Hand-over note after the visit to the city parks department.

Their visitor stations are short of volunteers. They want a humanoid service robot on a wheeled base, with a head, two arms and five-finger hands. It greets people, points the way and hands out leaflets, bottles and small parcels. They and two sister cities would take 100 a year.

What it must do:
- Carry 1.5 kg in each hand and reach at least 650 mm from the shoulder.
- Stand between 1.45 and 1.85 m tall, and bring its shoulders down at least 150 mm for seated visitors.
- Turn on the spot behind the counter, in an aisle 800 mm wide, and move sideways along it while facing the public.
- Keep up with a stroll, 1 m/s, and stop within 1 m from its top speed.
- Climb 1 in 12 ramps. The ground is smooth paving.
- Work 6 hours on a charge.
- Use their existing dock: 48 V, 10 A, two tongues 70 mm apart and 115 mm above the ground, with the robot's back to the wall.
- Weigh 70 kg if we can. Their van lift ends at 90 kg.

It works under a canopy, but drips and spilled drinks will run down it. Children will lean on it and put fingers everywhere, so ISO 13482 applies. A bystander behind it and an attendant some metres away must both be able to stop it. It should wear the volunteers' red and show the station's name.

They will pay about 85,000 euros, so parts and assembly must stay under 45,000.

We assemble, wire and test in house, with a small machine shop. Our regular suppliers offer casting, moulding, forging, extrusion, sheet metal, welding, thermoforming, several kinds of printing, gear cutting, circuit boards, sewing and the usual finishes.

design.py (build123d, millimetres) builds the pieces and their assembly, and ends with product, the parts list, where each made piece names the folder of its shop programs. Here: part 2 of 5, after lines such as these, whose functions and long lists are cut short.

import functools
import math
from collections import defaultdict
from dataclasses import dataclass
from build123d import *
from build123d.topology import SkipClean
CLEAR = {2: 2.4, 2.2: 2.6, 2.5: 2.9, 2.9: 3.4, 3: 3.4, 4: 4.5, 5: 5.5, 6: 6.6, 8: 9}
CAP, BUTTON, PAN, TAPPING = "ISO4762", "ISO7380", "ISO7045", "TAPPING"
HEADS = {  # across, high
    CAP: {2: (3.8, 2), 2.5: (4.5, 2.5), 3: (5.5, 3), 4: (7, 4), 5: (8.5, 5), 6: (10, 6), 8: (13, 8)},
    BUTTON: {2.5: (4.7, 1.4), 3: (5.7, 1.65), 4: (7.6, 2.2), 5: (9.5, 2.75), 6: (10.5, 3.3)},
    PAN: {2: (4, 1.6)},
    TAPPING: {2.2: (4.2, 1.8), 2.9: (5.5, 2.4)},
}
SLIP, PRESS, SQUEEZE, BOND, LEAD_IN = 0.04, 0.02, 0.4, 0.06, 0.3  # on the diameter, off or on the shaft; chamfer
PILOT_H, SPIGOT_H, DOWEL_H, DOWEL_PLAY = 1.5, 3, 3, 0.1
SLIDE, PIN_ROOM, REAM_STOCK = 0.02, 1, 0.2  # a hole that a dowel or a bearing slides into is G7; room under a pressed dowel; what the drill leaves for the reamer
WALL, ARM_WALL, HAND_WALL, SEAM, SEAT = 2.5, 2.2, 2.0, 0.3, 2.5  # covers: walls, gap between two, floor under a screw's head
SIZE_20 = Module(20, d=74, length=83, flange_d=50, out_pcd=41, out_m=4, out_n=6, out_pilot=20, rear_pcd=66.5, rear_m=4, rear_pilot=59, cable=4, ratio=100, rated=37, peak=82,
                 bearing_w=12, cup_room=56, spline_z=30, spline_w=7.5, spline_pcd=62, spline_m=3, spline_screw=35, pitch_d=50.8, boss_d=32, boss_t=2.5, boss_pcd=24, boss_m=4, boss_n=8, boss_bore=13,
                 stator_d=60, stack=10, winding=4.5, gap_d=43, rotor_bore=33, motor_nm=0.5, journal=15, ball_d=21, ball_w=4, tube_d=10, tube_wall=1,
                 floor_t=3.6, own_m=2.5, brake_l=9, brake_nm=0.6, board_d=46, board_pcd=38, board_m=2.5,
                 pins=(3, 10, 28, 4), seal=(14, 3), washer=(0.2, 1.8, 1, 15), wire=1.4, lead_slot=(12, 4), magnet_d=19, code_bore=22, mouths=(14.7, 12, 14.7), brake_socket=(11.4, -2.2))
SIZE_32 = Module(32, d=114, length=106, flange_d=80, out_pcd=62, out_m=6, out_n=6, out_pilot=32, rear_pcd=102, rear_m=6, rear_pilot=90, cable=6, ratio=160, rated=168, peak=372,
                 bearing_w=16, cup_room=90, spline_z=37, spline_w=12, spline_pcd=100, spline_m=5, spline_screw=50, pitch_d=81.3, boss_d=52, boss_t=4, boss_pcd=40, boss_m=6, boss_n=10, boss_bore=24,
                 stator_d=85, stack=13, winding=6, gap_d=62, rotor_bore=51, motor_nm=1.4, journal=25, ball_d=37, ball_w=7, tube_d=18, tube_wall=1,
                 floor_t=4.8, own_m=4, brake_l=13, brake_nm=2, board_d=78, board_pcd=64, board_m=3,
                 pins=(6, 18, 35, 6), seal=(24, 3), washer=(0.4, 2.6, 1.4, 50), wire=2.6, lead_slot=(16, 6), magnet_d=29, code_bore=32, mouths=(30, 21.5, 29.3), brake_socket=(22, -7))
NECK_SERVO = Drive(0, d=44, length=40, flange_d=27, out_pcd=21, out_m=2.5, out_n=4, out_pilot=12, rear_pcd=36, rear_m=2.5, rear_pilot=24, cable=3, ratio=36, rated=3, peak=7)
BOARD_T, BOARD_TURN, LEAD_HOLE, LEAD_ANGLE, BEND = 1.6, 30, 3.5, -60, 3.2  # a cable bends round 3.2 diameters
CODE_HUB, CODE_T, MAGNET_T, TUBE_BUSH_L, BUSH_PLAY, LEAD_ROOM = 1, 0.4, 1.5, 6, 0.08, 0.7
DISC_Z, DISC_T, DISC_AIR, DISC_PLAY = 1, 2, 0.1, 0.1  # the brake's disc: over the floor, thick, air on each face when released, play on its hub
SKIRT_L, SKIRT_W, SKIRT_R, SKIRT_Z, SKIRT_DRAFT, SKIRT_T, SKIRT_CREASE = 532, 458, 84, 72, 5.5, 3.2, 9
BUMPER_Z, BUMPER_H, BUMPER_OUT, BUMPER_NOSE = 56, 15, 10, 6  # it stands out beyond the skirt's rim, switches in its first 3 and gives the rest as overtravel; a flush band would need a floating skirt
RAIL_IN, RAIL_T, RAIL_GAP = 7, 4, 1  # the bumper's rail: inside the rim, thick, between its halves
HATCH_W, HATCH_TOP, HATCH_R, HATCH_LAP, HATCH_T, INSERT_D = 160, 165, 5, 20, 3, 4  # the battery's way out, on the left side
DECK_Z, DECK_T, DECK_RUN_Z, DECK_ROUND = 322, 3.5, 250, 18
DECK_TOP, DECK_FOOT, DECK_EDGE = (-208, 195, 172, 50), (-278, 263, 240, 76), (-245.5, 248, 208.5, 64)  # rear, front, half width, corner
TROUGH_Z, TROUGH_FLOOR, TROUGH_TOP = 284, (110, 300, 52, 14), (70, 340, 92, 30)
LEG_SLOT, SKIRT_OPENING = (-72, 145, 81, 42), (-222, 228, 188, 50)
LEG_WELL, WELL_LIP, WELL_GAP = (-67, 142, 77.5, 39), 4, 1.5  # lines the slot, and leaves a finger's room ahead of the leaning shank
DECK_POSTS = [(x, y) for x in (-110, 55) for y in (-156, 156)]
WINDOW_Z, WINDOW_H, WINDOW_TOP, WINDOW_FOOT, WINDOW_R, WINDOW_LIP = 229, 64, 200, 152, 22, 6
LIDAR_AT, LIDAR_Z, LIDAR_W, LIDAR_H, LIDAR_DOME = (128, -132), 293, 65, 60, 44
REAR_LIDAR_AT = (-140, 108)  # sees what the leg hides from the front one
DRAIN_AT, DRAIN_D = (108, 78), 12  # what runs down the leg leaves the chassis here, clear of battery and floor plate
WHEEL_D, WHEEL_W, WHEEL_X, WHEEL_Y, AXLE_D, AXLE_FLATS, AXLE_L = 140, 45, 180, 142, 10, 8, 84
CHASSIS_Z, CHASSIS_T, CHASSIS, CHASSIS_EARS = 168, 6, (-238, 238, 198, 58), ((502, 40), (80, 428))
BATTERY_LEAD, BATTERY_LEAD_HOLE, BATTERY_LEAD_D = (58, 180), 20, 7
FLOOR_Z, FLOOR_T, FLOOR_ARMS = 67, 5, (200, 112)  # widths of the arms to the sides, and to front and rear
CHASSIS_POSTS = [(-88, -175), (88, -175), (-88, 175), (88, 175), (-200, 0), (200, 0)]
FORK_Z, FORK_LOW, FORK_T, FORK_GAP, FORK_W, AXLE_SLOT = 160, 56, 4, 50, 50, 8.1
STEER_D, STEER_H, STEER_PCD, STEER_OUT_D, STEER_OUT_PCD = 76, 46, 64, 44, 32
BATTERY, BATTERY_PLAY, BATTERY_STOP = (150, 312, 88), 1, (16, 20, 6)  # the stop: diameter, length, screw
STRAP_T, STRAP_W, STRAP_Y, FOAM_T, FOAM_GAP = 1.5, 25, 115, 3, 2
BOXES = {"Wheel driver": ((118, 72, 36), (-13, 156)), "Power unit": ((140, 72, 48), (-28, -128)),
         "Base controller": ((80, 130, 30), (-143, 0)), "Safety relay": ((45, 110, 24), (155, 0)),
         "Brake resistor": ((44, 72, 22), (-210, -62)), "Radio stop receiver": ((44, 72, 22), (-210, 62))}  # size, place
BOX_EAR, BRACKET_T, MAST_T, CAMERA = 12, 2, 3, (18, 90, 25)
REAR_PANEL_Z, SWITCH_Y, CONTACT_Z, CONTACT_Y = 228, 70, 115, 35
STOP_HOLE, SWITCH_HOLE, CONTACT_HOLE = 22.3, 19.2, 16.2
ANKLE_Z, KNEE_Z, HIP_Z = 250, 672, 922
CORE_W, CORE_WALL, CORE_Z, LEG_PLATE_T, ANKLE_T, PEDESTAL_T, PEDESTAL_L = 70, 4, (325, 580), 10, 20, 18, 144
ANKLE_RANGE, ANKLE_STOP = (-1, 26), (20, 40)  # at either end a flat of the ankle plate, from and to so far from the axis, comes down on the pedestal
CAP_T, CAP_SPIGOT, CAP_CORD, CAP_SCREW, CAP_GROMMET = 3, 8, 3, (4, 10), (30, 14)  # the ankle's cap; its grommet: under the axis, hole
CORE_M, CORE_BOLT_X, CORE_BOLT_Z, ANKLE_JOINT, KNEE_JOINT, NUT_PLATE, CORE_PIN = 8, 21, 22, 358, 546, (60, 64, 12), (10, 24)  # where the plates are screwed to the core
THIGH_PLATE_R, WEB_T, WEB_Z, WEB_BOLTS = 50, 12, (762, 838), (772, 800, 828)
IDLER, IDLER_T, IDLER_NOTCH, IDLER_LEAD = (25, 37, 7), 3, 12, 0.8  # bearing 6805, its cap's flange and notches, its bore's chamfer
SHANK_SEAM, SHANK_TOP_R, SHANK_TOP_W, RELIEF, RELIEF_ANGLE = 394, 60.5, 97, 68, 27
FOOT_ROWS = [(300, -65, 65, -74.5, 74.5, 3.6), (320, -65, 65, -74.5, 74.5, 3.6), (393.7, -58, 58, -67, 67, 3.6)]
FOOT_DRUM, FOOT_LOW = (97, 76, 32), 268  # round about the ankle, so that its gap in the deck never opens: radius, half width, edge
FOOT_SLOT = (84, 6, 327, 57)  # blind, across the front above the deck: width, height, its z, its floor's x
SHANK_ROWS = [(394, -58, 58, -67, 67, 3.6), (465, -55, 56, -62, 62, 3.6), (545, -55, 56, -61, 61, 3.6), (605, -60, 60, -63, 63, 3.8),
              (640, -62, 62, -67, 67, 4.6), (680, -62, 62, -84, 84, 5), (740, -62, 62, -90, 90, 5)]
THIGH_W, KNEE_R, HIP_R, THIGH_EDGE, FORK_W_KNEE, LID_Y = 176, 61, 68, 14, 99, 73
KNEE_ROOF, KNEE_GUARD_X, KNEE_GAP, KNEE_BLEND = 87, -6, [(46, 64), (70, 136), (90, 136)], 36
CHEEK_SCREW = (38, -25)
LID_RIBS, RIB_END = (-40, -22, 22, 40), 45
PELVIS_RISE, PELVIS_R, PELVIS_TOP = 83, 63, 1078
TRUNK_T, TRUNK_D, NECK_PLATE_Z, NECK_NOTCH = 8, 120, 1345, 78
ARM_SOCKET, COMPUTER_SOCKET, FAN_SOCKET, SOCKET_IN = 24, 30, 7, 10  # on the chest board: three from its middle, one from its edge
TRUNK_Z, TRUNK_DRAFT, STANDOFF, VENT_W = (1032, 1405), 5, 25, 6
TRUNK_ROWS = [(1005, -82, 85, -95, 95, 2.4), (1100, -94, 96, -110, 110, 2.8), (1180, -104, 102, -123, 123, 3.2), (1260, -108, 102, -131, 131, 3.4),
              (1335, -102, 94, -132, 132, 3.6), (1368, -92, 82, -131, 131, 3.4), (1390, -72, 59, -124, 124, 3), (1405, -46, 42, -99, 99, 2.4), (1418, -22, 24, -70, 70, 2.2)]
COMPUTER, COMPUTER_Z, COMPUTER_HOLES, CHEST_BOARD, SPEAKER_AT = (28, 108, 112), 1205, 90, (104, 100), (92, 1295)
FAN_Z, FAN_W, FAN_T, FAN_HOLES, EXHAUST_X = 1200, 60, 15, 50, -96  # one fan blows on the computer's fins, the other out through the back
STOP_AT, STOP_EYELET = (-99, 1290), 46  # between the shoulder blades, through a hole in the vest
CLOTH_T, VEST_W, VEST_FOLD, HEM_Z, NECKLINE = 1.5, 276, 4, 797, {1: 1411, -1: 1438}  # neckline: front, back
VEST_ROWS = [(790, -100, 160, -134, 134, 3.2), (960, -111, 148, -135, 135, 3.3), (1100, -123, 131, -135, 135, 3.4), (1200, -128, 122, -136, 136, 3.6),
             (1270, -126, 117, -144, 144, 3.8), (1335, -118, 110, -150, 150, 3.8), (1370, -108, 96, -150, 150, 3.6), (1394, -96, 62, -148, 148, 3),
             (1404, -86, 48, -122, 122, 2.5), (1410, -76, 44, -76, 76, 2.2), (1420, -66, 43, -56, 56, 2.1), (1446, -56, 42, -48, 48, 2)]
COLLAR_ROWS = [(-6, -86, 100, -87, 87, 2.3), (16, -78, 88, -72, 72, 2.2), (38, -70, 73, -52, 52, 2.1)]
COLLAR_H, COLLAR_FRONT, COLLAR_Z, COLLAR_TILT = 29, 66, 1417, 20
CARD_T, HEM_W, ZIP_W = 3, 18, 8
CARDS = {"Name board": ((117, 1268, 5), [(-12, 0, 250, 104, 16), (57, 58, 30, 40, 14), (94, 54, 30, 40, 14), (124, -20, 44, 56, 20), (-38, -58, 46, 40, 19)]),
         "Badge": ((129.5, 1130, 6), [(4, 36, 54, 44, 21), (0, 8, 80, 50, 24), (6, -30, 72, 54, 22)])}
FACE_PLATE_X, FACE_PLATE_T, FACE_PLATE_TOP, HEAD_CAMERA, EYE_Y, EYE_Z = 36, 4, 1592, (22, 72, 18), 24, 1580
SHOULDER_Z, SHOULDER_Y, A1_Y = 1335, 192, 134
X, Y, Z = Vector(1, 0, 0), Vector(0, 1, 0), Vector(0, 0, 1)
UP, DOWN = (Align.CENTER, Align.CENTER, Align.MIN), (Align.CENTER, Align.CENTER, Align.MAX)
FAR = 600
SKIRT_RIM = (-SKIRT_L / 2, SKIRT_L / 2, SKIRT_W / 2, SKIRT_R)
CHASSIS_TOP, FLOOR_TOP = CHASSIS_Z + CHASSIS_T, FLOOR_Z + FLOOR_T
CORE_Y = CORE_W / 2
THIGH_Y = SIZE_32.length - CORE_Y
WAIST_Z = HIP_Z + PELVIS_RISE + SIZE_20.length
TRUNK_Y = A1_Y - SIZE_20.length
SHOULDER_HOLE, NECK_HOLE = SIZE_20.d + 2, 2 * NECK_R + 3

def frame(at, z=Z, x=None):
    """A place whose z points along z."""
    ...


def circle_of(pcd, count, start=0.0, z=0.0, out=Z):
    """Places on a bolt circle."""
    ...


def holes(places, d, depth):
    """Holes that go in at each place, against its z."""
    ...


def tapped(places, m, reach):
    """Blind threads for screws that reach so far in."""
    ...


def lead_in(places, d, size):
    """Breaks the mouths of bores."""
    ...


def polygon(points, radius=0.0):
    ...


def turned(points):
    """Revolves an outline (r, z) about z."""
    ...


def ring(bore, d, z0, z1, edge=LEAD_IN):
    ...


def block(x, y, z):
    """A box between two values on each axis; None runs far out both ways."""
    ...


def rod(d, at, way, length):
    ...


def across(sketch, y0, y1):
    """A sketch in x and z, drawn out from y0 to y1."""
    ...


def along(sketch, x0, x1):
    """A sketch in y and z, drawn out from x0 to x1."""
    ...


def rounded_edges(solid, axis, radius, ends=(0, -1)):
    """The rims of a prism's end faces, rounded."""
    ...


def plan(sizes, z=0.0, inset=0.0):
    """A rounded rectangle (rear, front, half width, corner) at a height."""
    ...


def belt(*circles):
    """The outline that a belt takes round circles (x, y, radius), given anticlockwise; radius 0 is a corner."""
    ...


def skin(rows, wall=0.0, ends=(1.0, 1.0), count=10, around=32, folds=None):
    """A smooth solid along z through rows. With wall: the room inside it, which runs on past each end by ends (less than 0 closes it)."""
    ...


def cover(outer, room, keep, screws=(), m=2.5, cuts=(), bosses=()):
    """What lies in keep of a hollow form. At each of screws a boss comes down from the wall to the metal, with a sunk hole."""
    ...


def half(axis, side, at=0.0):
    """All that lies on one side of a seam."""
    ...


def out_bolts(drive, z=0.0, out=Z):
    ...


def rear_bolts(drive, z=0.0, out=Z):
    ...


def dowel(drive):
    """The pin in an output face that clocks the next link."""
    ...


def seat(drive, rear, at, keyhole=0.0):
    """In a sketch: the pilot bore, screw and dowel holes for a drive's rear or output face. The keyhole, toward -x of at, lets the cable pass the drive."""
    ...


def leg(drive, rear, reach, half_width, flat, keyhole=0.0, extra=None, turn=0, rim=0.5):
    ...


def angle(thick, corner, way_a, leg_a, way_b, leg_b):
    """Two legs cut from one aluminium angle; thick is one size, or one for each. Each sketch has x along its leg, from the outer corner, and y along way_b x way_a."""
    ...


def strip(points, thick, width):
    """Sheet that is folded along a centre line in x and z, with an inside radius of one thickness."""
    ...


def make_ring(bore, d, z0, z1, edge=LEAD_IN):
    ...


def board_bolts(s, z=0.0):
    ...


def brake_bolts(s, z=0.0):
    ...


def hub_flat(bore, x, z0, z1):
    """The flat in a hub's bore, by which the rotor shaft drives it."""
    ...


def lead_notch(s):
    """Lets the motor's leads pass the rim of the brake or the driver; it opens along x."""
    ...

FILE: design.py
def make_brake_body(s):
    """Counter plate, armature plate, springs and coil, drawn released; it has three screws of its own, and three tapped posts carry the driver board."""
    r, bore, room, top = s.board_d / 2 - 1, s.hub_flats / math.sqrt(3) + 0.5, s.board_pcd / 2 - s.board_m - 0.2, s.floor_z + s.brake_l
    counter, armature = s.floor_z + DISC_Z - DISC_AIR, s.floor_z + DISC_Z + DISC_T + DISC_AIR
    with BuildPart() as part:
        turned([(bore, s.floor_z), (r, s.floor_z, LEAD_IN), (r, top), (bore, top), (bore, armature), (room, armature), (room, counter), (bore, counter)])
        with Locations(*board_bolts(s, top)):
            Cylinder(s.board_m, s.board_z - top, align=UP)
        holes(board_bolts(s, s.board_z), s.board_m, 3 * s.board_m)
        holes(brake_bolts(s, top), CLEAR[s.board_m], s.brake_l)
        holes(brake_bolts(s, top), HEADS[CAP][s.board_m][0] + 0.3, top - s.brake_seat)
        add(Rot(0, 0, LEAD_ANGLE) * lead_notch(s), mode=Mode.SUBTRACT)
    return part.part


def make_brake_hub(s):
    with BuildPart() as hub:
        with BuildSketch(Plane.XY.offset(s.hub_z)):
            RegularPolygon(s.hub_flats / 2, 6, major_radius=False)
            Circle(s.tail_d / 2, mode=Mode.SUBTRACT)
        extrude(amount=s.nut_z - s.hub_z)
        hub_flat(s.tail_d, s.tail_flat, s.hub_z, s.nut_z)
    return hub.part


def make_brake_disc(s):
    """Slides on the hub's hexagon: the armature pushes it onto the counter plate, so both linings hold and the springs' force stays inside the brake."""
    with BuildPart() as disc:
        with BuildSketch(Plane.XY.offset(s.floor_z + DISC_Z)):
            Circle(s.board_pcd / 2 - s.board_m - 0.5)
            RegularPolygon((s.hub_flats + DISC_PLAY) / 2, 6, major_radius=False, mode=Mode.SUBTRACT)
        extrude(amount=DISC_T)
    return disc.part


def make_code_wheel(s):
    """The motor's encoder is optical, so that the output's magnet lies alone under its reader."""
    return make_ring(s.code_bore, s.code_d, CODE_HUB, CODE_HUB + CODE_T, 0)


def make_output_magnet(s):
    return make_ring(s.track_d + BOND, s.magnet_d, 0, MAGNET_T, 0)


def driver_holes(s, z=0.0):
    """The board's screw holes, as the board is drawn."""
    return [Rot(0, 0, -BOARD_TURN) * place for place in board_bolts(s, z)]


def make_driver_board(s):
    with BuildPart() as board:
        ring(s.tube_d, s.board_d, 0, BOARD_T, 0)
        holes(driver_holes(s, BOARD_T), s.board_m + 0.2, BOARD_T)
        add(Rot(0, 0, LEAD_ANGLE - BOARD_TURN) * lead_notch(s), mode=Mode.SUBTRACT)
    return board.part


def make_neck_servo(output):
    s = NECK_SERVO
    with BuildPart() as part:
        if output:
            ring(6, s.flange_d, 0, 8)
            ring(6, s.out_pilot - SLIP, -PILOT_H, 1)
            holes(out_bolts(s, 0, -Z), s.out_m, 7)
            dowel(s)
        else:
            turned([(s.flange_d / 2 + 0.1, 1), (s.d / 2, 1, 0.5), (s.d / 2, s.length, 0.5), ((s.rear_pilot - SLIP) / 2, s.length),
                    ((s.rear_pilot - SLIP) / 2, s.length + PILOT_H, LEAD_IN), (3, s.length + PILOT_H), (3, 8.1), (s.flange_d / 2 + 0.1, 8.1)])
            holes(rear_bolts(s, s.length), s.rear_m, 8)
    return part.part


# ======================================================================== Base
def skirt_wall(wall, top, low=SKIRT_Z):
    slope = math.tan(math.radians(SKIRT_DRAFT))
    return Solid.make_loft([plan(SKIRT_RIM, z, (z - SKIRT_Z) * slope + wall * math.hypot(1, slope)).wire() for z in (low, top)], ruled=True)


def deck_dome(wall):
    """The deck's outer face, or a face that lies wall under it."""
    slopes = [(a - b) / (DECK_Z - DECK_RUN_Z) for a, b in zip(DECK_FOOT, DECK_TOP)]
    at = lambda z: [v + k * (DECK_Z - z) - math.copysign(wall * math.hypot(1, k), k) for v, k in zip(DECK_TOP, slopes)]
    return rounded_edges(Solid.make_loft([plan(at(z), z).wire() for z in (DECK_RUN_Z - 30, DECK_Z - wall)], ruled=True), Axis.Z, DECK_ROUND - wall, (-1,))


def trough(wall):
    slopes = [(a - b) / (DECK_Z - TROUGH_Z) for a, b in zip(TROUGH_TOP, TROUGH_FLOOR)]
    at = lambda z: [v + k * (z - TROUGH_Z) + math.copysign(wall * math.hypot(1, k), k) for v, k in zip(TROUGH_FLOOR, slopes)]
    return rounded_edges(Solid.make_loft([plan(at(z), z).wire() for z in (TROUGH_Z - wall, DECK_Z + 5)], ruled=True), Axis.Z, 6 + wall, (0,))


def skirt_form(wall, low=SKIRT_Z):
    waist = DECK_RUN_Z - 20
    form = skirt_wall(wall, waist, low).fuse(skirt_wall(wall, DECK_Z, waist) & deck_dome(DECK_T + wall)).clean()
    sides = form.faces().filter_by(lambda face: 0 < face.normal_at().Z < 0.2)
    return form.fillet(SKIRT_CREASE - wall, [edge for face in sides for edge in face.edges() if min(v.Z for v in edge.vertices()) > waist + 1])


def deck_form(wall):
    return deck_dome(wall).cut(trough(wall))


def skirt_face(way, y, z):
    """A place on the skirt's front (1) or back (-1), with x across and y up the face."""
    t = math.radians(SKIRT_DRAFT)
    return frame((way * (SKIRT_L / 2 - (z - SKIRT_Z) * math.tan(t)), y, z), (way * math.cos(t), 0, math.sin(t)), Y * way)


def window_outline(gap=0.0, over=0.0):
    """About its middle; over runs it on past its top."""
    top, foot, high = WINDOW_TOP / 2 - gap, WINDOW_FOOT / 2 - gap, WINDOW_H / 2 - gap
    side = [(foot, -high), (top, high - WINDOW_LIP), (top, high + over)]
    with BuildSketch() as sketch:
        add(polygon(side + [(-y, z) for y, z in side[::-1]]))
        fillet(sketch.vertices().group_by(Axis.Y)[0], WINDOW_R - gap)
    return sketch.sketch


def skirt_opening():
    with BuildSketch() as sketch:
        add(plan(SKIRT_OPENING))
        with Locations(*[(x, math.copysign(abs(y) + 30, y)) for x, y in DECK_POSTS]):
            SlotCenterToCenter(60, 28, rotation=90, mode=Mode.SUBTRACT)  # tabs that lie on the posts
        fillet(sketch.vertices().filter_by(lambda v: any(abs(abs(v.X - x) - 14) < 1e-6 for x, _ in DECK_POSTS) and abs(v.Y) > SKIRT_OPENING[2] - 1), 8)
    return sketch.sketch


def rear_holes():
    """Place and diameter of the release button, the power switch and the two charging contacts, which the dock's tongues reach over the bumper"""
    return [*((skirt_face(-1, y, REAR_PANEL_Z), SWITCH_HOLE) for y in (-SWITCH_Y, SWITCH_Y)), *((skirt_face(-1, y, CONTACT_Z), CONTACT_HOLE) for y in (-CONTACT_Y, CONTACT_Y))]


def hatch_place():
    """On the skirt's left face at its rim, with y up the face."""
    t = math.radians(SKIRT_DRAFT)
    return frame((0, SKIRT_W / 2, SKIRT_Z), (0, math.cos(t), math.sin(t)), -X)


def hatch_screws(z=0.0):
    return [Pos(k * (HATCH_W + HATCH_LAP) / 2, y, z) for k in (-1, 1) for y in (HATCH_LAP / 2, HATCH_TOP - SKIRT_Z)]


def make_skirt():
    with BuildPart() as skirt:
        add(skirt_form(0))
        add(skirt_form(SKIRT_T, SKIRT_Z - 1), mode=Mode.SUBTRACT)
        extrude(Pos(0, 0, DECK_Z) * skirt_opening(), DECK_RUN_Z + 15 - DECK_Z, mode=Mode.SUBTRACT)
        holes([Pos(x, y, DECK_Z) for x, y in DECK_POSTS], CLEAR[4], 20)
        add(along(Pos(0, WINDOW_Z) * window_outline(over=40), SKIRT_OPENING[1] - 10, FAR), mode=Mode.SUBTRACT)
        add(across(plan((-HATCH_W / 2, HATCH_W / 2, HATCH_TOP, HATCH_R)), 0, FAR), mode=Mode.SUBTRACT)
        holes([hatch_place() * p for p in hatch_screws(1)], INSERT_D, 6)
        for place, d in rear_holes():
            holes([place * Pos(0, 0, 1)], d, 6)
    return skirt.part


def make_battery_hatch():
    with BuildPart() as hatch:
        with BuildSketch():
            RectangleRounded(HATCH_W + 2 * HATCH_LAP, HATCH_TOP - SKIRT_Z + HATCH_LAP / 2, HATCH_R, align=(Align.CENTER, Align.MIN))
        extrude(amount=HATCH_T)
        holes(hatch_screws(HATCH_T), CLEAR[3], HATCH_T)
    return hatch.part


def make_insert():
    """Its flange lies inside the skirt. Its knurl is drawn plain"""
    r = INSERT_D / 2 + 2 * PRESS
    with BuildPart() as insert:
        turned([(1.5, -SKIRT_T - 0.6), (3, -SKIRT_T - 0.6), (3, -SKIRT_T), (r, -SKIRT_T), (r, -0.1, LEAD_IN), (1.5, -0.1)])
    return insert.part


def make_deck():
    with BuildPart() as deck:
        add(deck_form(0))
        add(deck_form(DECK_T), mode=Mode.SUBTRACT)
        extrude(plan(DECK_EDGE, DECK_RUN_Z - 10), FAR, mode=Mode.INTERSECT)
        extrude(plan(LEG_SLOT, DECK_RUN_Z), FAR, mode=Mode.SUBTRACT)
        holes(lidar_places(DECK_Z), LIDAR_DOME + 8, 20)
        holes([Pos(x, y, DECK_Z) for x, y in DECK_POSTS], CLEAR[4], 20)
    return deck.part


def make_leg_well():
    """Closes the deck round the ankle's drum. Its lip turns water away, and its floor falls toward the trough."""
    ridge = FOOT_DRUM[0] - 2
    floor = [(-FAR, DECK_Z - 1), (0, DECK_Z - 1), (0, TROUGH_Z), (ridge - 2, TROUGH_Z), (ridge, TROUGH_Z + 3), (LEG_WELL[1], TROUGH_Z), (FAR, TROUGH_Z), (FAR, FAR), (-FAR, FAR)]
    with BuildPart() as well:
        extrude(plan(LEG_SLOT, DECK_Z, SEAM), TROUGH_Z - WALL - DECK_Z)
        extrude(plan(LEG_SLOT, DECK_Z, -WELL_LIP), WELL_LIP)
        add(trough(0), mode=Mode.SUBTRACT)
        add(Solid.extrude(plan(LEG_WELL, ANKLE_Z).face(), Z * 100) & across(polygon(floor), -FAR, FAR), mode=Mode.SUBTRACT)
        add(foot_drum(-WELL_GAP), mode=Mode.SUBTRACT)
        add(rod(SIZE_32.d + 1, (0, 0, ANKLE_Z), Y, FAR), mode=Mode.SUBTRACT)
    return well.part


def make_sensor_window():
    with BuildPart() as pane:
        extrude(window_outline(0.25), 3)
    return pane.part


def make_bumper():
    """A rubber switch edge on a steel rail, under the skirt's rim, drawn without its hollow"""
    with BuildPart() as edge:
        extrude(plan(SKIRT_RIM, BUMPER_Z, -BUMPER_OUT), BUMPER_H)
        fillet(edge.edges().filter_by(Plane.XY), BUMPER_NOSE)
        extrude(plan(SKIRT_RIM, BUMPER_Z, RAIL_IN), BUMPER_H, mode=Mode.SUBTRACT)
    return edge.part


def make_bumper_rail():
    """The front or the rear half, bent from flat bar and welded to the ends of the floor plate's arms"""
    with BuildPart() as rail:
        extrude(plan(SKIRT_RIM, BUMPER_Z, RAIL_IN), FLOOR_TOP - BUMPER_Z)
        extrude(plan(SKIRT_RIM, BUMPER_Z, RAIL_IN + RAIL_T), FLOOR_TOP - BUMPER_Z, mode=Mode.SUBTRACT)
        split(bisect_by=Plane.YZ.offset(RAIL_GAP / 2))
    return rail.part


def corners():
    return [(sx * WHEEL_X, sy * WHEEL_Y) for sx in (1, -1) for sy in (-1, 1)]


def pedestal_bolts():
    return [(x, THIGH_Y - y) for x in (-42, 42) for y in (12, 54, 96)]


def box_bolts(name):
    (length, width, _), _ = BOXES[name]
    along_x = length > width
    a, b = max(length, width) / 2 - BOX_EAR / 2, min(length, width) / 2 - 8
    return [(k * a, j * b) if along_x else (j * b, k * a) for k, j in ((1, 1), (-1, -1))]


def lidar_places(z=0.0):
    return [Pos(*LIDAR_AT, z), Pos(*REAR_LIDAR_AT, z) * Rot(0, 0, 180)]


def lidar_bolts(z):
    """About a lidar's axis."""
    return [Pos(-57, y, z) for y in (-18, 18)]


def camera_bolts():
    return [(CHASSIS[1] - 24, y) for y in (-25, 25)]


def strap_bolts():
    return [(x * (BATTERY[0] / 2 + 15), y * STRAP_Y) for x in (-1, 1) for y in (-1, 1)]


def battery_stops():
    return [(0, y * ((BATTERY[1] + BATTERY_STOP[0]) / 2 + BATTERY_PLAY)) for y in (-1, 1)]


def make_chassis_plate():
    with BuildPart() as plate:
        with BuildSketch(Plane.XY.offset(CHASSIS_Z)):
            add(plan(CHASSIS))
            for ears in CHASSIS_EARS:
                RectangleRounded(*ears, 6)  # back the skirt against a knock
            with Locations(*corners()):
                Circle(STEER_OUT_D / 2 + 1, mode=Mode.SUBTRACT)
                with PolarLocations(STEER_PCD / 2, 4, 45):
                    Circle(CLEAR[4] / 2, mode=Mode.SUBTRACT)
            with Locations(*CHASSIS_POSTS, *pedestal_bolts()):
                Circle(CLEAR[6] / 2, mode=Mode.SUBTRACT)
            with Locations(*DECK_POSTS):
                Circle(CLEAR[4] / 2, mode=Mode.SUBTRACT)
            with Locations(BATTERY_LEAD):
                Circle(BATTERY_LEAD_HOLE / 2, mode=Mode.SUBTRACT)
            with GridLocations(2 * DRAIN_AT[0], 2 * DRAIN_AT[1], 2, 2):
                Circle(DRAIN_D / 2, mode=Mode.SUBTRACT)
        extrude(amount=CHASSIS_T)
        taps = [(at[0] + x, at[1] + y) for name, (_, at) in BOXES.items() for x, y in box_bolts(name)] + camera_bolts()
        holes([Pos(x, y, CHASSIS_TOP) for x, y in taps] + [place * p for place in lidar_places() for p in lidar_bolts(CHASSIS_TOP)], 4, CHASSIS_T)
    return plate.part


def make_floor_plate():
    (sides, ends), short = FLOOR_ARMS, 2 * (RAIL_IN + RAIL_T)
    with BuildPart() as plate:
        with BuildSketch(Plane.XY.offset(FLOOR_Z)) as sketch:
            Rectangle(sides, SKIRT_W - short)
            Rectangle(SKIRT_L - short, ends)
            fillet(sketch.vertices().sort_by_distance((0, 0, 0))[:4], 12)
            with Locations(*CHASSIS_POSTS):
                Circle(CLEAR[6] / 2, mode=Mode.SUBTRACT)
        extrude(amount=FLOOR_T)
        holes([Pos(x, y, FLOOR_TOP) for x, y in strap_bolts()], 4, FLOOR_T)
        holes([Pos(x, y, FLOOR_TOP) for x, y in battery_stops()], BATTERY_STOP[2], FLOOR_T)
    return plate.part


def make_post(d, length, m):
    with BuildPart() as post:
        Cylinder(d / 2, length, align=UP)
        tapped([frame((0, 0, 0), -Z), frame((0, 0, length))], m, 2.5 * m)
    return post.part


def make_battery_stop():
    """Screwed down from above: with the left one out, the pack slides through the hatch."""
    d, length, m = BATTERY_STOP
    return make_ring(CLEAR[m], d, 0, length, 0)


def fork_holes():
    """Four for the steering servo's screws, and one for its pilot and the wheel's cable."""
    return [(place, CLEAR[4]) for place in circle_of(STEER_OUT_PCD, 4, 45, FORK_Z)] + [(Pos(0, 0, FORK_Z), 14)]


def make_wheel_fork():
    """Bent from flat bar. The axle runs along its x; the slots hold the axle's flats."""
    x, top = FORK_GAP / 2 + FORK_T / 2, FORK_Z - FORK_T / 2
    with BuildPart() as fork:
        strip([(-x, FORK_LOW), (-x, top), (x, top), (x, FORK_LOW)], FORK_T, FORK_W)
        add(block(None, (-AXLE_SLOT / 2, AXLE_SLOT / 2), (0, (WHEEL_D + AXLE_D) / 2)), mode=Mode.SUBTRACT)
        for place, d in fork_holes():
            holes([place], d, FORK_T)
    return fork.part


def make_steering_servo(output):
    with BuildPart() as part:
        if output:
            ring(10, STEER_OUT_D, FORK_Z, CHASSIS_TOP + 6, 0.5)
            ring(10, 13.8, FORK_Z - PILOT_H, FORK_Z + 1)
            holes(circle_of(STEER_OUT_PCD, 4, 45, FORK_Z, -Z), 4, 10)
        else:
            turned([(STEER_OUT_D / 2 + 0.1, CHASSIS_TOP), (STEER_D / 2, CHASSIS_TOP, 0.5), (STEER_D / 2, CHASSIS_TOP + STEER_H, 3), (5, CHASSIS_TOP + STEER_H),
                    (5, CHASSIS_TOP + 6.1), (STEER_OUT_D / 2 + 0.1, CHASSIS_TOP + 6.1)])
            holes(circle_of(STEER_PCD, 4, 45, CHASSIS_TOP, -Z), 4, 10)
    return part.part


def make_hub_axle():
    with BuildPart() as axle:
        Cylinder(AXLE_D / 2, AXLE_L)
        Box(AXLE_D, AXLE_FLATS, FAR, mode=Mode.INTERSECT)
        Cylinder(8.5, FORK_GAP)
    return axle.part


def make_hub_wheel():
    r, w = WHEEL_D / 2, WHEEL_W / 2
    with BuildPart() as wheel:
        turned([(8.6, -w), (r - 26, -w), (r - 22, 3 - w), (r - 18, -w), (r, -w), (r, w), (r - 18, w), (r - 22, w - 3), (r - 26, w), (8.6, w)])
        fillet(wheel.edges().filter_by(GeomType.CIRCLE).group_by(SortBy.RADIUS)[-1], 12)
    return wheel.part


def make_battery():
    with BuildPart() as pack:
        Box(*BATTERY, align=UP)
        fillet(pack.edges(), 4)
    return pack.part


def strap_line():
    x, top, foot = (BATTERY[0] + STRAP_T) / 2 + BATTERY_PLAY, BATTERY[2] + FOAM_GAP + STRAP_T / 2, STRAP_T / 2
    return [(-x - 22, foot), (-x, foot), (-x, top), (x, top), (x, foot), (x + 22, foot)]


def make_battery_strap():
    with BuildPart() as strap:
        strip(strap_line(), STRAP_T, STRAP_W)
        holes([Pos(x, 0, STRAP_T) for x, y in strap_bolts() if y > 0], CLEAR[4], STRAP_T)
    return strap.part


def make_foam_strip():
    with BuildPart() as foam:
        Box(BATTERY[0] - 10, STRAP_W, FOAM_T, align=DOWN)
    return foam.part


def make_box(name):
    """A cased unit with an ear at each end and a row of sockets on top; the small ones have one socket."""
    (length, width, high), _ = BOXES[name]
    count = 4 if max(length, width) > 100 else 1
    body = (length - 2 * BOX_EAR, width) if length > width else (length, width - 2 * BOX_EAR)
    with BuildPart() as box:
        Box(*body, high, align=UP)
        fillet(box.edges().filter_by(Axis.Z), 3)
        Box(length, width, 2, align=UP)
        with Locations((0, 0, high)), GridLocations(body[0] / 4, body[1] / 4, *((count, 1) if length > width else (1, count))):
            Box(12, 12, 6, align=DOWN, mode=Mode.SUBTRACT)
        holes([Pos(x, y, 2) for x, y in box_bolts(name)], CLEAR[4], 2)
    return box.part


def lidar_line():
    foot, top = CHASSIS_TOP + MAST_T / 2, LIDAR_Z - MAST_T / 2
    return [(-65, foot), (-40, foot), (-40, top), (30, top)]


def lidar_feet(z, out=Z):
    return [frame((x, y, z), out) for x in (-24, 24) for y in (-18, 18)]


def make_lidar_bracket():
    with BuildPart() as bracket:
        strip(lidar_line(), MAST_T, 52)
        holes(lidar_bolts(CHASSIS_TOP + MAST_T), CLEAR[4], MAST_T)
        holes(lidar_feet(LIDAR_Z), CLEAR[3], MAST_T)
    return bracket.part


def make_lidar(dome):
    neck = LIDAR_H - LIDAR_DOME / 2 - 5
    with BuildPart() as part:
        if dome:
            with Locations((0, 0, neck)):
                Cylinder(LIDAR_DOME / 2, LIDAR_H - neck, align=UP)
            fillet(part.edges().sort_by(Axis.Z)[-1], LIDAR_DOME / 2 - 1)
        else:
            Box(LIDAR_W, LIDAR_W, 22, align=UP)
            fillet(part.edges().filter_by(Axis.Z), 10)
            Cylinder(LIDAR_DOME / 2 + 3, neck, align=UP)
            holes(lidar_feet(0, -Z), 3, 6)
    return part.part


def camera_line():
    foot, x = CHASSIS_TOP + BRACKET_T / 2, CHASSIS[1] - 12
    return [(x - 20, foot), (x, foot), (x, WINDOW_Z + 12)]


def camera_back(x, out):
    return [frame((x, y, WINDOW_Z), out) for y in (-22.5, 22.5)]


def make_camera_bracket():
    with BuildPart() as bracket:
        strip(camera_line(), BRACKET_T, 70)
        holes([Pos(x, y, CHASSIS_TOP + BRACKET_T) for x, y in camera_bolts()], CLEAR[4], BRACKET_T)
        holes(camera_back(camera_line()[1][0] + BRACKET_T, X), CLEAR[3], 2 * BRACKET_T)
    return bracket.part


def make_camera(sizes, pitch, m):
    """A stereo camera that looks along x from its back at x = 0."""
    deep, wide, high = sizes
    with BuildPart() as camera:
        with BuildSketch(Plane.YZ):
            SlotOverall(wide, high)
        extrude(amount=deep)
        holes([frame((deep, y, 0), X) for y in (-EYE_Y, EYE_Y)], 9, 1)
        holes([frame((0, y, 0), -X) for y in (-pitch / 2, pitch / 2)], m, 7)
    return camera.part


def make_panel_part(hole, collar, high, deep, head=0.0):
    """A switch or contact that goes into a panel at z = 0, from the front; a mushroom head if head is given."""
    with BuildPart() as part:
        Cylinder(collar / 2, high, align=UP)
        Cylinder((hole - 0.25) / 2, deep, align=DOWN)
        if head:
            Cylinder(9, 22, align=UP)
            with Locations((0, 0, 20)):
                Cylinder(head / 2, 19, align=UP)
        fillet(part.edges().sort_by(Axis.Z)[-1], 9 if head else high / 2)
    return part.part


# ======================================================================== Leg
def upright(y, z):
    """A sketch plane across the leg: x runs up from z, the normal is y."""
    return Plane((0, y, z), Z, Y)


def make_pedestal():
    s, w = SIZE_32, SIZE_32.d / 2
    with BuildSketch() as foot:
        add(polygon([(0, -w), (PEDESTAL_L, -w), (PEDESTAL_L, w), (0, w)]))
        fillet(foot.vertices().group_by(Axis.X)[-1], 10)
    with BuildPart() as part:
        angle(PEDESTAL_T, (0, THIGH_Y + PEDESTAL_T, CHASSIS_TOP), -Y, foot.sketch, Z, leg(s, True, ANKLE_Z - CHASSIS_TOP, w, 20))
        holes([Pos(x, y, CHASSIS_TOP + PEDESTAL_T) for x, y in pedestal_bolts()], 6, PEDESTAL_T)
        lead_in([cap_place()], s.rear_pilot, 2 * LEAD_IN)
        tapped([cap_place() * p for p in cap_screws()], CAP_SCREW[0], CAP_SCREW[1] - CAP_T)
    return part.part


def cap_place():
    """On the pedestal's outer face, with x up."""
    return frame((0, THIGH_Y + PEDESTAL_T, ANKLE_Z), Y, Z)


def cap_screws(z=0.0):
    return circle_of(SIZE_32.rear_pcd, 2, 90, z)


def make_ankle_cap():
    """Plugs the pedestal's bore, so that water which runs down the leg stays out of the ankle's driver, encoders and brake. Its O-ring is squeezed by a fifth."""
    s, (down, hole), groove = SIZE_32, CAP_GROMMET, 0.7 * CAP_CORD
    spigot, root, middle = s.rear_pilot / 2 - SEAM, s.rear_pilot / 2 - 0.8 * CAP_CORD, -CAP_SPIGOT / 2
    with BuildPart() as cap:
        turned([(0, 0), (root - WALL, 0), (root - WALL, -CAP_SPIGOT), (spigot, -CAP_SPIGOT, 0.5), (spigot, middle - groove), (root, middle - groove), (root, middle + groove),
                (spigot, middle + groove), (spigot, 0), (s.d / 2, 0), (s.d / 2, CAP_T, 1), (0, CAP_T)])
        extrude(screw_notches(), CAP_T, mode=Mode.SUBTRACT)
        holes(cap_screws(CAP_T), CLEAR[CAP_SCREW[0]], CAP_T)
        holes([Pos(-down, 0, CAP_T)], hole, CAP_T)
    return cap.part


def make_split_grommet(hole, wall, cable_d):
    """Split, so that it closes round the cable once the plugs have passed the hole, which squeezes it by an eighth; drawn closed"""
    bore, r = cable_d / 2, hole / 2 + round((hole - cable_d) / 14, 1)
    with BuildPart() as grommet:
        turned([(bore, -1.5), (hole / 2, -1.5), (r + 0.5, 0), (r, 0), (r, wall), (r + 1, wall), (r + 1, wall + 1.5, 0.5), (bore, wall + 1.5)])
    return grommet.part

def core_bolts(middle, y, out):
    return [frame((x, y, middle + z), out) for x in (-CORE_BOLT_X, CORE_BOLT_X) for z in (-CORE_BOLT_Z, CORE_BOLT_Z)]


def core_pins(middle, y, out):
    return [frame((x, y, middle), out) for x in (-CORE_BOLT_X, CORE_BOLT_X)]


def foot_screws(side):
    return [frame((x, CORE_Y, 336), Y) if side > 0 else frame((x, -CORE_Y - ANKLE_T, 306), -Y) for x in (-22, 22)]


def shank_screws(side):
    return [frame((x, side * CORE_Y, z), Y * side) for x, z in ((-26, 407), (22, 470) if side > 0 else (-22, 570))]


def make_shank_core():
    with BuildPart() as core:
        with BuildSketch(Plane.XY.offset(CORE_Z[0])):
            Rectangle(CORE_W, CORE_W)
            Rectangle(CORE_W - 2 * CORE_WALL, CORE_W - 2 * CORE_WALL, mode=Mode.SUBTRACT)
        extrude(amount=CORE_Z[1] - CORE_Z[0])
        holes(core_bolts(ANKLE_JOINT, -CORE_Y, -Y) + core_bolts(KNEE_JOINT, CORE_Y, Y), CLEAR[CORE_M], CORE_WALL)
        holes(core_pins(ANKLE_JOINT, -CORE_Y, -Y) + core_pins(KNEE_JOINT, CORE_Y, Y), CORE_PIN[0], CORE_WALL)
        holes(foot_screws(1) + shank_screws(1) + shank_screws(-1), 3, CORE_WALL)
    return core.part


def make_nut_plate():
    """Lies inside the core, so that the screws clamp one wall against solid metal. Two dowels keep it there and locate the link's plate."""
    wide, high, thick = NUT_PLATE
    with BuildPart() as plate:
        with BuildSketch():
            RectangleRounded(wide, high, 5)
            with GridLocations(2 * CORE_BOLT_X, 2 * CORE_BOLT_Z, 2, 2):
                Circle(CORE_M / 2, mode=Mode.SUBTRACT)
            with GridLocations(2 * CORE_BOLT_X, 0, 2, 1):
                Circle(CORE_PIN[0] / 2, mode=Mode.SUBTRACT)
        extrude(amount=thick)
    return plate.part


def make_ankle_plate():
    """Its heel and toe are the ankle's stops, which keep the shank off the deck. They don't keep the robot upright: the knee must fold back as the ankle leans."""
    s, top, r = SIZE_32, ANKLE_JOINT + CORE_BOLT_Z + 12 - ANKLE_Z, 6
    (back, forward), (near, far), sole = ANKLE_RANGE, ANKLE_STOP, CHASSIS_TOP + PEDESTAL_T + r - ANKLE_Z
    stops = [Vector(sole, x).rotate(Axis.Z, -lean) for lean, x in ((forward, far), (forward, near), (back, -near), (back, -far))]
    with BuildPart() as plate:
        with BuildSketch(upright(-CORE_Y - ANKLE_T, ANKLE_Z)):
            add(belt((top - r, r - CORE_Y, r), (top - r, CORE_Y - r, r), *((p.X, p.Y, r) for p in stops)))
            seat(s, False, Rot(0, 0, 180), s.d / 2 + 17)
        extrude(amount=ANKLE_T)
        holes(core_bolts(ANKLE_JOINT, -CORE_Y, Y), CLEAR[CORE_M], ANKLE_T)
        holes(core_pins(ANKLE_JOINT, -CORE_Y, Y), CORE_PIN[0] + SLIDE, ANKLE_T)
        tapped(foot_screws(-1), 3, 5.5)
    return plate.part


def idler_place(z):
    return frame((0, CORE_Y + LEG_PLATE_T, z), Y, Z)


def idler_bolts(z=0.0):
    return circle_of(SIZE_32.rear_pcd, 2, -22.5, z) + circle_of(SIZE_32.rear_pcd, 2, 22.5, z)


def make_knee_plate():
    """Steel: the thigh's fork leaves no room for a thicker plate."""
    s, low = SIZE_32, KNEE_JOINT - CORE_BOLT_Z - 12 - KNEE_Z
    with BuildPart() as plate:
        with BuildSketch(upright(CORE_Y, KNEE_Z + low)):
            add(belt((6, CORE_Y - 6, 6), (6, 6 - CORE_Y, 6), (-low, 0, s.d / 2)))
            seat(s, True, Pos(-low, 0), KNEE_Z - CORE_Z[1])
        extrude(amount=LEG_PLATE_T)
        holes(core_bolts(KNEE_JOINT, CORE_Y, -Y), CLEAR[CORE_M], LEG_PLATE_T)
        holes(core_pins(KNEE_JOINT, CORE_Y, -Y), CORE_PIN[0] + SLIDE, LEG_PLATE_T)
        holes([idler_place(KNEE_Z) * p for p in idler_bolts()], 4, LEG_PLATE_T)
    return plate.part


def idler_cap_outline():
    """z runs out from the plate that it is bolted to."""
    s, (bore, _, width), stub = SIZE_32, IDLER, THIGH_Y - CORE_Y - LEG_PLATE_T
    pilot = (s.rear_pilot - SLIP) / 2
    return [(9, -1), (pilot, -1, LEAD_IN), (pilot, 0), (s.d / 2, 0, LEAD_IN), (s.d / 2, IDLER_T, LEAD_IN), (24, IDLER_T), (bore / 2 + 1.7, stub - 4), (bore / 2 + 1.7, stub),
            ((bore + PRESS / 2) / 2, stub), ((bore + PRESS / 2) / 2, stub + width, 0.5), (9, stub + width)]


def idler_notches():
    """The inner ends of the notches that clear the drive's screws; x points outward."""
    return PolarLocations(SIZE_32.rear_pcd / 2 + 0.4, 4, 45).local_locations


def screw_notches():
    with BuildSketch() as notches:
        with Locations(*idler_notches()), Locations((IDLER_NOTCH, 0)):
            SlotCenterToCenter(2 * IDLER_NOTCH, IDLER_NOTCH)
    return notches.sketch


def make_idler_cap():
    with BuildPart() as cap:
        turned(idler_cap_outline())
        holes(idler_bolts(IDLER_T), CLEAR[4], IDLER_T)
        extrude(screw_notches(), IDLER_T, mode=Mode.SUBTRACT)
    return cap.part


def lid_screws(side):
    x, z = CHEEK_SCREW
    return [frame((k * x, side * (THIGH_Y + LEG_PLATE_T), at), Y * side) for k in (-1, 1) for at in (KNEE_Z + z, HIP_Z - z)]


def web_bolts(y, out):
    return [frame((0, y, z), out) for z in WEB_BOLTS]


def make_thigh_plate(side):
    """The right plate is bolted to both drives; the left one rides on the two idlers."""
    s, span = SIZE_32, HIP_Z - KNEE_Z
    with BuildPart() as plate:
        with BuildSketch(upright(side * THIGH_Y, KNEE_Z)):
            with Locations((span / 2, 0)):
                SlotCenterToCenter(span, 2 * THIGH_PLATE_R)
            if side < 0:
                seat(s, False, Rot(0, 0, 180), WEB_Z[0] - KNEE_Z - 2)
                seat(s, False, Pos(span, 0), HIP_Z - WEB_Z[1] - 2)
                with Locations((WEB_Z[0] - KNEE_Z - 18, 0), (WEB_Z[1] - KNEE_Z + 18, 0)):
                    RectangleRounded(34, 32, 8, mode=Mode.SUBTRACT)  # the cable steps round the web here
            else:
                with Locations((0, 0), (span, 0)):
                    Circle(IDLER[1] / 2, mode=Mode.SUBTRACT)  # H7: the idlers float along their axes
                with Locations((span / 2, -27), (span / 2, 27)):
                    SlotOverall(170, 22, mode=Mode.SUBTRACT)
        extrude(amount=side * LEG_PLATE_T)
        holes(web_bolts(side * THIGH_Y, Y * -side), CLEAR[6], LEG_PLATE_T)
        holes(lid_screws(side), 3, LEG_PLATE_T)
        if side > 0:
            lead_in([frame((0, THIGH_Y, z), -Y) for z in (KNEE_Z, HIP_Z)], IDLER[1], IDLER_LEAD)
    return plate.part


def thigh_screws(side):
    return [frame((side * WEB_T / 2, side * y, WEB_Z[1] - 14), X * side) for y in (-20, 45)]


def make_thigh_web():
    with BuildPart() as web:
        add(block((-WEB_T / 2, WEB_T / 2), (-THIGH_Y, THIGH_Y), WEB_Z))
        add(along(Pos(0, WEB_Z[0] + 30) * plan((-42, 42, 18, 12)), -WEB_T, WEB_T), mode=Mode.SUBTRACT)
        tapped(web_bolts(THIGH_Y, Y) + web_bolts(-THIGH_Y, -Y), 6, 10)
        holes(thigh_screws(1) + thigh_screws(-1), 3, WEB_T)
    return web.part


def pelvis_screws(side):
    return [frame((side * SIZE_20.d / 2, y, HIP_Z + PELVIS_RISE - z), X * side) for y, z in ((CORE_Y + 5, 6), (14, 5))]


def make_pelvis_bracket():
    w, out = SIZE_20.d / 2, CORE_Y + LEG_PLATE_T
    with BuildPart() as part:
        angle(LEG_PLATE_T, (0, out, HIP_Z + PELVIS_RISE), -Z, leg(SIZE_32, True, PELVIS_RISE, w, 16, SIZE_32.d / 2 + 13), -Y, leg(SIZE_20, True, out, w, 20, turn=90))
        tapped(pelvis_screws(1) + pelvis_screws(-1), 3, 5.5)
        holes([idler_place(HIP_Z) * p for p in idler_bolts()], 4, LEG_PLATE_T)
    return part.part


# ======================================================================== Leg covers
def foot_drum(wall):
    r, w, edge = (size - wall for size in FOOT_DRUM)
    return rounded_edges(Solid.make_cylinder(r, 2 * w, Plane((0, -w, ANKLE_Z), -Z, Y)), Axis.Y, edge)


@functools.cache
def foot_form(wall):
    with BuildPart() as form, SkipClean():
        add(skin(FOOT_ROWS, wall, count=6), clean=False)
        add(foot_drum(wall), clean=False)
    return form.part


def foot_slot(wall):
    wide, high, z, floor = FOOT_SLOT
    with BuildPart() as slot:
        with BuildSketch(Plane.YZ.offset(floor - wall)), Locations((0, z)):
            SlotOverall(wide + 2 * wall, high + 2 * wall)
        extrude(amount=FOOT_DRUM[0] - floor)
    return slot.part


def make_foot_cover(side):
    ankle = [rod(SIZE_32.d + 3, (0, 0, ANKLE_Z), Y, FAR)] if side > 0 else []
    keep = half("y", side) & block(None, None, (FOOT_LOW, FAR))
    return cover(foot_form(0), foot_form(WALL), keep, foot_screws(side), 3, [*ankle, foot_slot(0)], [foot_slot(WALL) & keep])


@functools.cache
def shank_form(wall):
    """Slim at the calf, round over the knee, and stepped in on a slant where the thigh's cheeks swing."""
    r, slant = SHANK_TOP_R - wall, Pos(0, 0, KNEE_Z) * Rot(0, -RELIEF_ANGLE, 0)
    with BuildPart() as form:
        add(skin(SHANK_ROWS, wall, count=14))
        add(across(belt((0, KNEE_Z, r), (-170, SHANK_SEAM - 10, 0), (170, SHANK_SEAM - 10, 0)), -FAR, FAR), mode=Mode.INTERSECT)
        for side in (-1, 1):
            add(slant * block((-FAR, FAR), (side * (SHANK_TOP_W / 2 - wall), side * FAR), (-RELIEF - wall, FAR)), mode=Mode.SUBTRACT)
    return form.part


def make_shank_cover(side):
    return cover(shank_form(0), shank_form(WALL), half("y", side), shank_screws(side), 3, [rod(2 * (SHANK_TOP_R - WALL), (0, -FAR, KNEE_Z), Y, 2 * FAR)])


@functools.cache
def thigh_form(wall):
    gap, low, far = FORK_W_KNEE / 2 + wall, KNEE_GAP[0][1], KNEE_GAP[-1][0]
    with BuildSketch() as fork:
        add(polygon([(-far, KNEE_ROOF), (KNEE_GUARD_X, KNEE_ROOF), (KNEE_GUARD_X, low), *KNEE_GAP, (far, -FAR), (-far, -FAR)]))
        fillet(fork.vertices().sort_by_distance((*KNEE_GAP[0], 0))[0], KNEE_BLEND)
        if wall:
            offset(amount=wall)
    with BuildPart() as form:
        side = belt((0, KNEE_Z, KNEE_R - wall), (0, HIP_Z, HIP_R - wall))
        add(rounded_edges(across(side, wall - THIGH_W / 2, THIGH_W / 2 - wall), Axis.Y, THIGH_EDGE - wall))
        add(across(Pos(0, KNEE_Z) * fork.sketch, -gap, gap), mode=Mode.SUBTRACT)
        add(block(None, (-gap, gap), (HIP_Z - PELVIS_R - wall, 2 * FAR)), mode=Mode.SUBTRACT)
    return form.part


def make_thigh_cover(side):
    drives = [rod(SIZE_32.d + 2, (0, -LID_Y, z), Y, 2 * LID_Y) for z in (KNEE_Z, HIP_Z)]
    return cover(thigh_form(0), thigh_form(WALL), half("x", side) & block(None, (SEAM - LID_Y, LID_Y - SEAM), None), thigh_screws(side), 3, drives)


def make_thigh_lid():
    ribs = [block((x - 1, x + 1), (THIGH_Y + LEG_PLATE_T + 0.5, FAR / 3), (KNEE_Z + RIB_END, HIP_Z - RIB_END)) for x in LID_RIBS]  # keep the flat face from curling
    return cover(thigh_form(0), thigh_form(WALL), block(None, (LID_Y, FAR), None), lid_screws(1), 3, bosses=ribs)


@functools.cache
def pelvis_form(wall):
    """Under the vest"""
    r, low = SHANK_TOP_R - wall, HIP_Z + HIP_R + 16 + wall
    with BuildPart() as form:
        add(across(belt((0, HIP_Z, r), (42 - wall, low + 5, 0), (wall - 42, low + 5, 0)), wall - SHANK_TOP_W / 2, SHANK_TOP_W / 2 - wall))
        add(rounded_edges(rod(2 * (PELVIS_R - wall), (0, 0, low), Z, PELVIS_TOP - wall - low), Axis.Z, 12 - wall, (-1,)))
    return form.part


def make_pelvis_cover(side):
    drives = [rod(2 * (SHANK_TOP_R - WALL), (0, -FAR, HIP_Z), Y, 2 * FAR), rod(SIZE_20.d + 1, (0, 0, PELVIS_TOP - 10), Z, 20)]
    return cover(pelvis_form(0), pelvis_form(WALL), half("x", side), pelvis_screws(side), 3, drives)


# ======================================================================== Trunk; under the vest
def side_y():
    return TRUNK_Y - TRUNK_T / 2


def waist_bolts():
    return [frame((x, y, WAIST_Z), -Z) for x in (-48, 48) for y in (-side_y(), side_y())]


def neck_plate_bolts(side, y):
    return [frame((x, side * y, NECK_PLATE_Z + TRUNK_T / 2), Y * side) for x in (-48, 48)]


def edge_places(way, heights, sides=(-1, 1), out=0.0):
    return [frame((way * (TRUNK_D / 2 + out), y * side_y(), z), X * way) for y in sides for z in heights]


def trunk_screws(way, sides=(-1, 1), out=0.0):
    return edge_places(way, (WAIST_Z + 38, SHOULDER_Z - 20), sides, out)


def computer_bolts(sides=(-1, 1), out=0.0):
    return edge_places(1, (COMPUTER_Z - COMPUTER_HOLES / 2, COMPUTER_Z + COMPUTER_HOLES / 2), sides, out)


def chest_board_bolts(sides=(-1, 1), out=0.0):
    return edge_places(-1, (COMPUTER_Z - COMPUTER_HOLES / 2, COMPUTER_Z + COMPUTER_HOLES / 2), sides, out)


def fan_bolts(z=0.0, out=Z):
    return [frame((k * FAN_HOLES / 2, k * FAN_HOLES / 2, z), out) for k in (-1, 1)]


def fin_place():
    return frame((TRUNK_D / 2 + 2 - COMPUTER[0], 0, COMPUTER_Z), -X)


def exhaust_place():
    """Inside the back cover. The air comes in at the torso's open foot."""
    return frame((EXHAUST_X, 0, FAN_Z), X)


def stop_place():
    return frame((STOP_AT[0], 0, STOP_AT[1]), -X)


def make_waist_plate():
    with BuildPart() as plate:
        with BuildSketch(Plane.XY.offset(WAIST_Z)):
            RectangleRounded(TRUNK_D, 2 * TRUNK_Y, 3)
            seat(SIZE_20, False, Pos())
        extrude(amount=TRUNK_T)
        holes(waist_bolts(), CLEAR[4], TRUNK_T)
    return plate.part


def trunk_plate_threads():
    return [([p * Pos(0, 0, -TRUNK_T) for p in waist_bolts() if p.position.Y > 0], 4, 8),
            (trunk_screws(1, (1,)) + trunk_screws(-1, (1,)) + computer_bolts((1,)) + chest_board_bolts((1,)), 3, 6.5)]


def make_trunk_plate():
    """The left plate; the right one is the same, turned about z."""
    low, top, w = WAIST_Z + TRUNK_T, SHOULDER_Z + SIZE_20.d / 2 + 2, TRUNK_D / 2
    with BuildPart() as plate:
        with BuildSketch(Plane.XZ.offset(-TRUNK_Y)):
            add(polygon([(-w, low), (w, low), (w, top - 14), (w - 24, top), (24 - w, top), (-w, top - 14)]))
            seat(SIZE_20, True, Pos(0, SHOULDER_Z) * Rot(0, 0, 90))
            with Locations((0, FAN_Z)):
                Circle(28, mode=Mode.SUBTRACT)
            with Locations((0, FAN_Z - 62), (0, FAN_Z + 64)):
                RectangleRounded(76, 44, 12, mode=Mode.SUBTRACT)
        extrude(amount=TRUNK_T)
        holes(neck_plate_bolts(1, TRUNK_Y), CLEAR[4], TRUNK_T)
        for threads_in_edges in trunk_plate_threads():
            tapped(*threads_in_edges)
    return plate.part


def make_neck_plate():
    inner = TRUNK_Y - TRUNK_T
    with BuildPart() as plate:
        with BuildSketch(Plane.XY.offset(NECK_PLATE_Z)):
            Rectangle(TRUNK_D - 8, 2 * inner)
            with Locations((0, -inner), (0, inner)):
                RectangleRounded(NECK_NOTCH, 24, 6, mode=Mode.SUBTRACT)  # room for the shoulders' screws and cables
            seat(NECK_SERVO, True, Pos())
        extrude(amount=TRUNK_T)
        tapped(neck_plate_bolts(1, inner) + neck_plate_bolts(-1, inner), 4, 8)
    return plate.part


def make_computer():
    """Its flange lies on the front edges of the trunk plates, and its fins stand between them."""
    (deep, wide, high), x = COMPUTER, TRUNK_D / 2
    span = (COMPUTER_Z - high / 2, COMPUTER_Z + high / 2)
    with BuildPart() as box:
        add(block((x, x + 2), (-wide / 2, wide / 2), span))
        add(block((x + 2 - deep, x), (-40, 40), span))
        with Locations(fin_place()), GridLocations(7, 0, 10, 1):
            Box(4, high, 24, mode=Mode.SUBTRACT)
        with Locations(*(fin_place() * p for p in fan_bolts())):
            Cylinder(4, 12, align=DOWN)
        holes([fin_place() * p for p in fan_bolts()], 4, 8)
        holes(computer_bolts(out=2), CLEAR[3], 2)
    return box.part


def chest_board_holes():
    return [(x * side_y(), y * COMPUTER_HOLES / 2) for x in (-1, 1) for y in (-1, 1)]


def make_chest_board():
    with BuildPart() as board:
        Box(*CHEST_BOARD, BOARD_T, align=UP)
        holes([Pos(x, y, BOARD_T) for x, y in chest_board_holes()], 3.2, BOARD_T)
        pegs = CHEST_BOARD[1] / 2 - SOCKET_IN + 4.3  # of the Micro-Fit sockets
        holes([Pos(k * ARM_SOCKET, pegs, BOARD_T) for k in (-1, 1)], 3, BOARD_T)
    return board.part


def make_fan():
    with BuildPart() as fan:
        with BuildSketch():
            RectangleRounded(FAN_W, FAN_W, 4)
            Circle(FAN_W / 2 - 1.5, mode=Mode.SUBTRACT)
            Circle(13)
            with PolarLocations(20, 7):
                Rectangle(18, 4, rotation=25)
            with GridLocations(FAN_HOLES, FAN_HOLES, 2, 2):
                Circle(CLEAR[4] / 2, mode=Mode.SUBTRACT)
        extrude(amount=FAN_T)
    return fan.part


def speaker_place():
    return frame((SPEAKER_AT[0], 0, SPEAKER_AT[1]), X)


def make_speaker():
    with BuildPart() as speaker:
        turned([(0, -5.5), (9, -5.5), (9, -4), (20, -1.5), (20, 0), (18, 0), (6, -1.5), (0, -1)])
    return speaker.part


@functools.cache
def trunk_form(way, wall):
    """The front or the back of the torso, with draft toward its crown and a sunk land at each screw and for the speaker, the fan and the stop button."""
    slope, (low, top), inside = math.tan(math.radians(TRUNK_DRAFT)), TRUNK_Z, WALL - wall
    side = [(way * x, z + k * x * slope) for x, z, k in ((-10, low - 20, 1), (120, low - 20, 1), (120, top - wall, -1), (-10, top - wall, -1))]
    lands = [(place, 6) for place in trunk_screws(way, out=STANDOFF)] + ([(speaker_place(), 21)] if way > 0 else [(exhaust_place() * Rot(180, 0, 0), 43), (stop_place(), 18)])
    with BuildPart() as form, SkipClean():
        add(skin(TRUNK_ROWS, wall, count=22, folds=lambda p: Y * (-p.Y / A1_Y * way * p.X * slope)), clean=False)
        add(across(polygon(side), -FAR, FAR), clean=False, mode=Mode.INTERSECT)
        for place, r in lands:
            dish = Solid.make_cone(r + 0.25 * wall, r + 0.25 * wall + 45, 25)
            add(place * Pos(0, 0, inside) * rounded_edges(dish, Axis.Z, 3 + wall, (0,)), clean=False, mode=Mode.SUBTRACT)
    return form.part


def trunk_slots(way):
    """Middle (y, z) and length of the upright slots: for the speaker in front, for air at the back."""
    if way > 0:
        return [(y, SPEAKER_AT[1], 22 if y else 30) for y in (-10, 0, 10)]
    return [(y, FAN_Z, 56 if abs(y) < 20 else 36) for y in range(-20, 21, 10)]


def back_holes():
    """Place and diameter, on the outside: the stop button, then the fan's screws."""
    return [(stop_place() * Pos(0, 0, WALL), STOP_HOLE), *((exhaust_place() * p, CLEAR[4]) for p in fan_bolts(-WALL, -Z))]


def make_trunk_cover(way):
    cuts = [rod(SHOULDER_HOLE, (0, -FAR, SHOULDER_Z), Y, 2 * FAR), rod(NECK_HOLE, (0, 0, SHOULDER_Z + 40), Z, 50)]
    cuts += [along(Pos(y, z) * belt((0, (VENT_W - length) / 2, VENT_W / 2), (0, (length - VENT_W) / 2, VENT_W / 2)), way * 70, way * FAR) for y, z, length in trunk_slots(way)]
    cuts += [place * Solid.make_cylinder(CLEAR[3] / 2, 20) for place in trunk_screws(way, out=STANDOFF - 1)]
    cuts += [place * rod(d, (0, 0, 1), -Z, WALL + 2) for place, d in back_holes() if way < 0]
    return cover(trunk_form(way, 0), trunk_form(way, WALL), block((way * SEAM / 2, way * FAR), None, (TRUNK_Z[0], 3 * FAR)), cuts=cuts)


def make_standoff():
    with BuildPart() as post:
        with BuildSketch():
            RegularPolygon(5.5 / 2, 6, major_radius=False)
        extrude(amount=STANDOFF)
        Cylinder(1.5, 6, align=DOWN)
        holes([Pos(0, 0, STANDOFF)], 3, 8)
    return post.part


# ======================================================================== Vest
def vest_folds(point):
    """Folds that hang from the chest and deepen toward the hem."""
    hang = max(0.0, min(1.0, (VEST_ROWS[4][0] - point.Z) / 350))
    face = max(0.0, 1 - (point.Y / (VEST_W / 2)) ** 2)
    return X * (VEST_FOLD * hang * face * math.cos(point.Y / 17 + point.Z / 260))


@functools.cache
def vest_form(wall):
    return skin(VEST_ROWS, wall, (0, 0), count=36, around=56, folds=vest_folds)


def vest_part(name, low, high):
    """All that belongs to the back, to one half of the front, or to the zip between the halves."""
    across_y = {"back": (-VEST_W, VEST_W), "front right": (-VEST_W, -ZIP_W), "front left": (ZIP_W, VEST_W), "zip": (-ZIP_W, ZIP_W)}[name]
    return block((0, -FAR if name == "back" else FAR), [y / 2 for y in across_y], (low, high))


def make_vest_panel(name):
    """The arm holes open where the shoulders pass the side seams."""
    with BuildPart() as panel:
        add(vest_form(0))
        add(vest_part(name, HEM_Z, NECKLINE[-1 if name == "back" else 1]), mode=Mode.INTERSECT)
        add(vest_form(CLOTH_T), mode=Mode.SUBTRACT)
        if name == "back":
            add(stop_place() * Solid.make_cylinder(STOP_EYELET / 2, FAR), mode=Mode.SUBTRACT)
    return panel.part


@functools.cache
def hem_ring():
    with BuildPart() as band:
        add(vest_form(-CLOTH_T))
        add(block(None, None, (HEM_Z, HEM_Z + HEM_W)), mode=Mode.INTERSECT)
        add(vest_form(0), mode=Mode.SUBTRACT)
    return band.part


def make_vest_hem(name):
    with BuildPart() as hem:
        add(hem_ring())
        add(vest_part(name, 0, 2 * FAR), mode=Mode.INTERSECT)
    return hem.part


def collar_form(wall):
    return skin(COLLAR_ROWS, wall, count=4)


def make_collar():
    with BuildPart() as collar:
        add(collar_form(0))
        add(block((-FAR, COLLAR_FRONT), None, (0, COLLAR_H)), mode=Mode.INTERSECT)
        add(collar_form(CLOTH_T), mode=Mode.SUBTRACT)
    return collar.part


def make_card(name):
    with BuildPart() as card:
        with BuildSketch():
            for y, z, wide, high, corner in CARDS[name][1]:
                with Locations((y, z)):
                    RectangleRounded(wide, high, corner)
        extrude(amount=CARD_T)
    return card.part
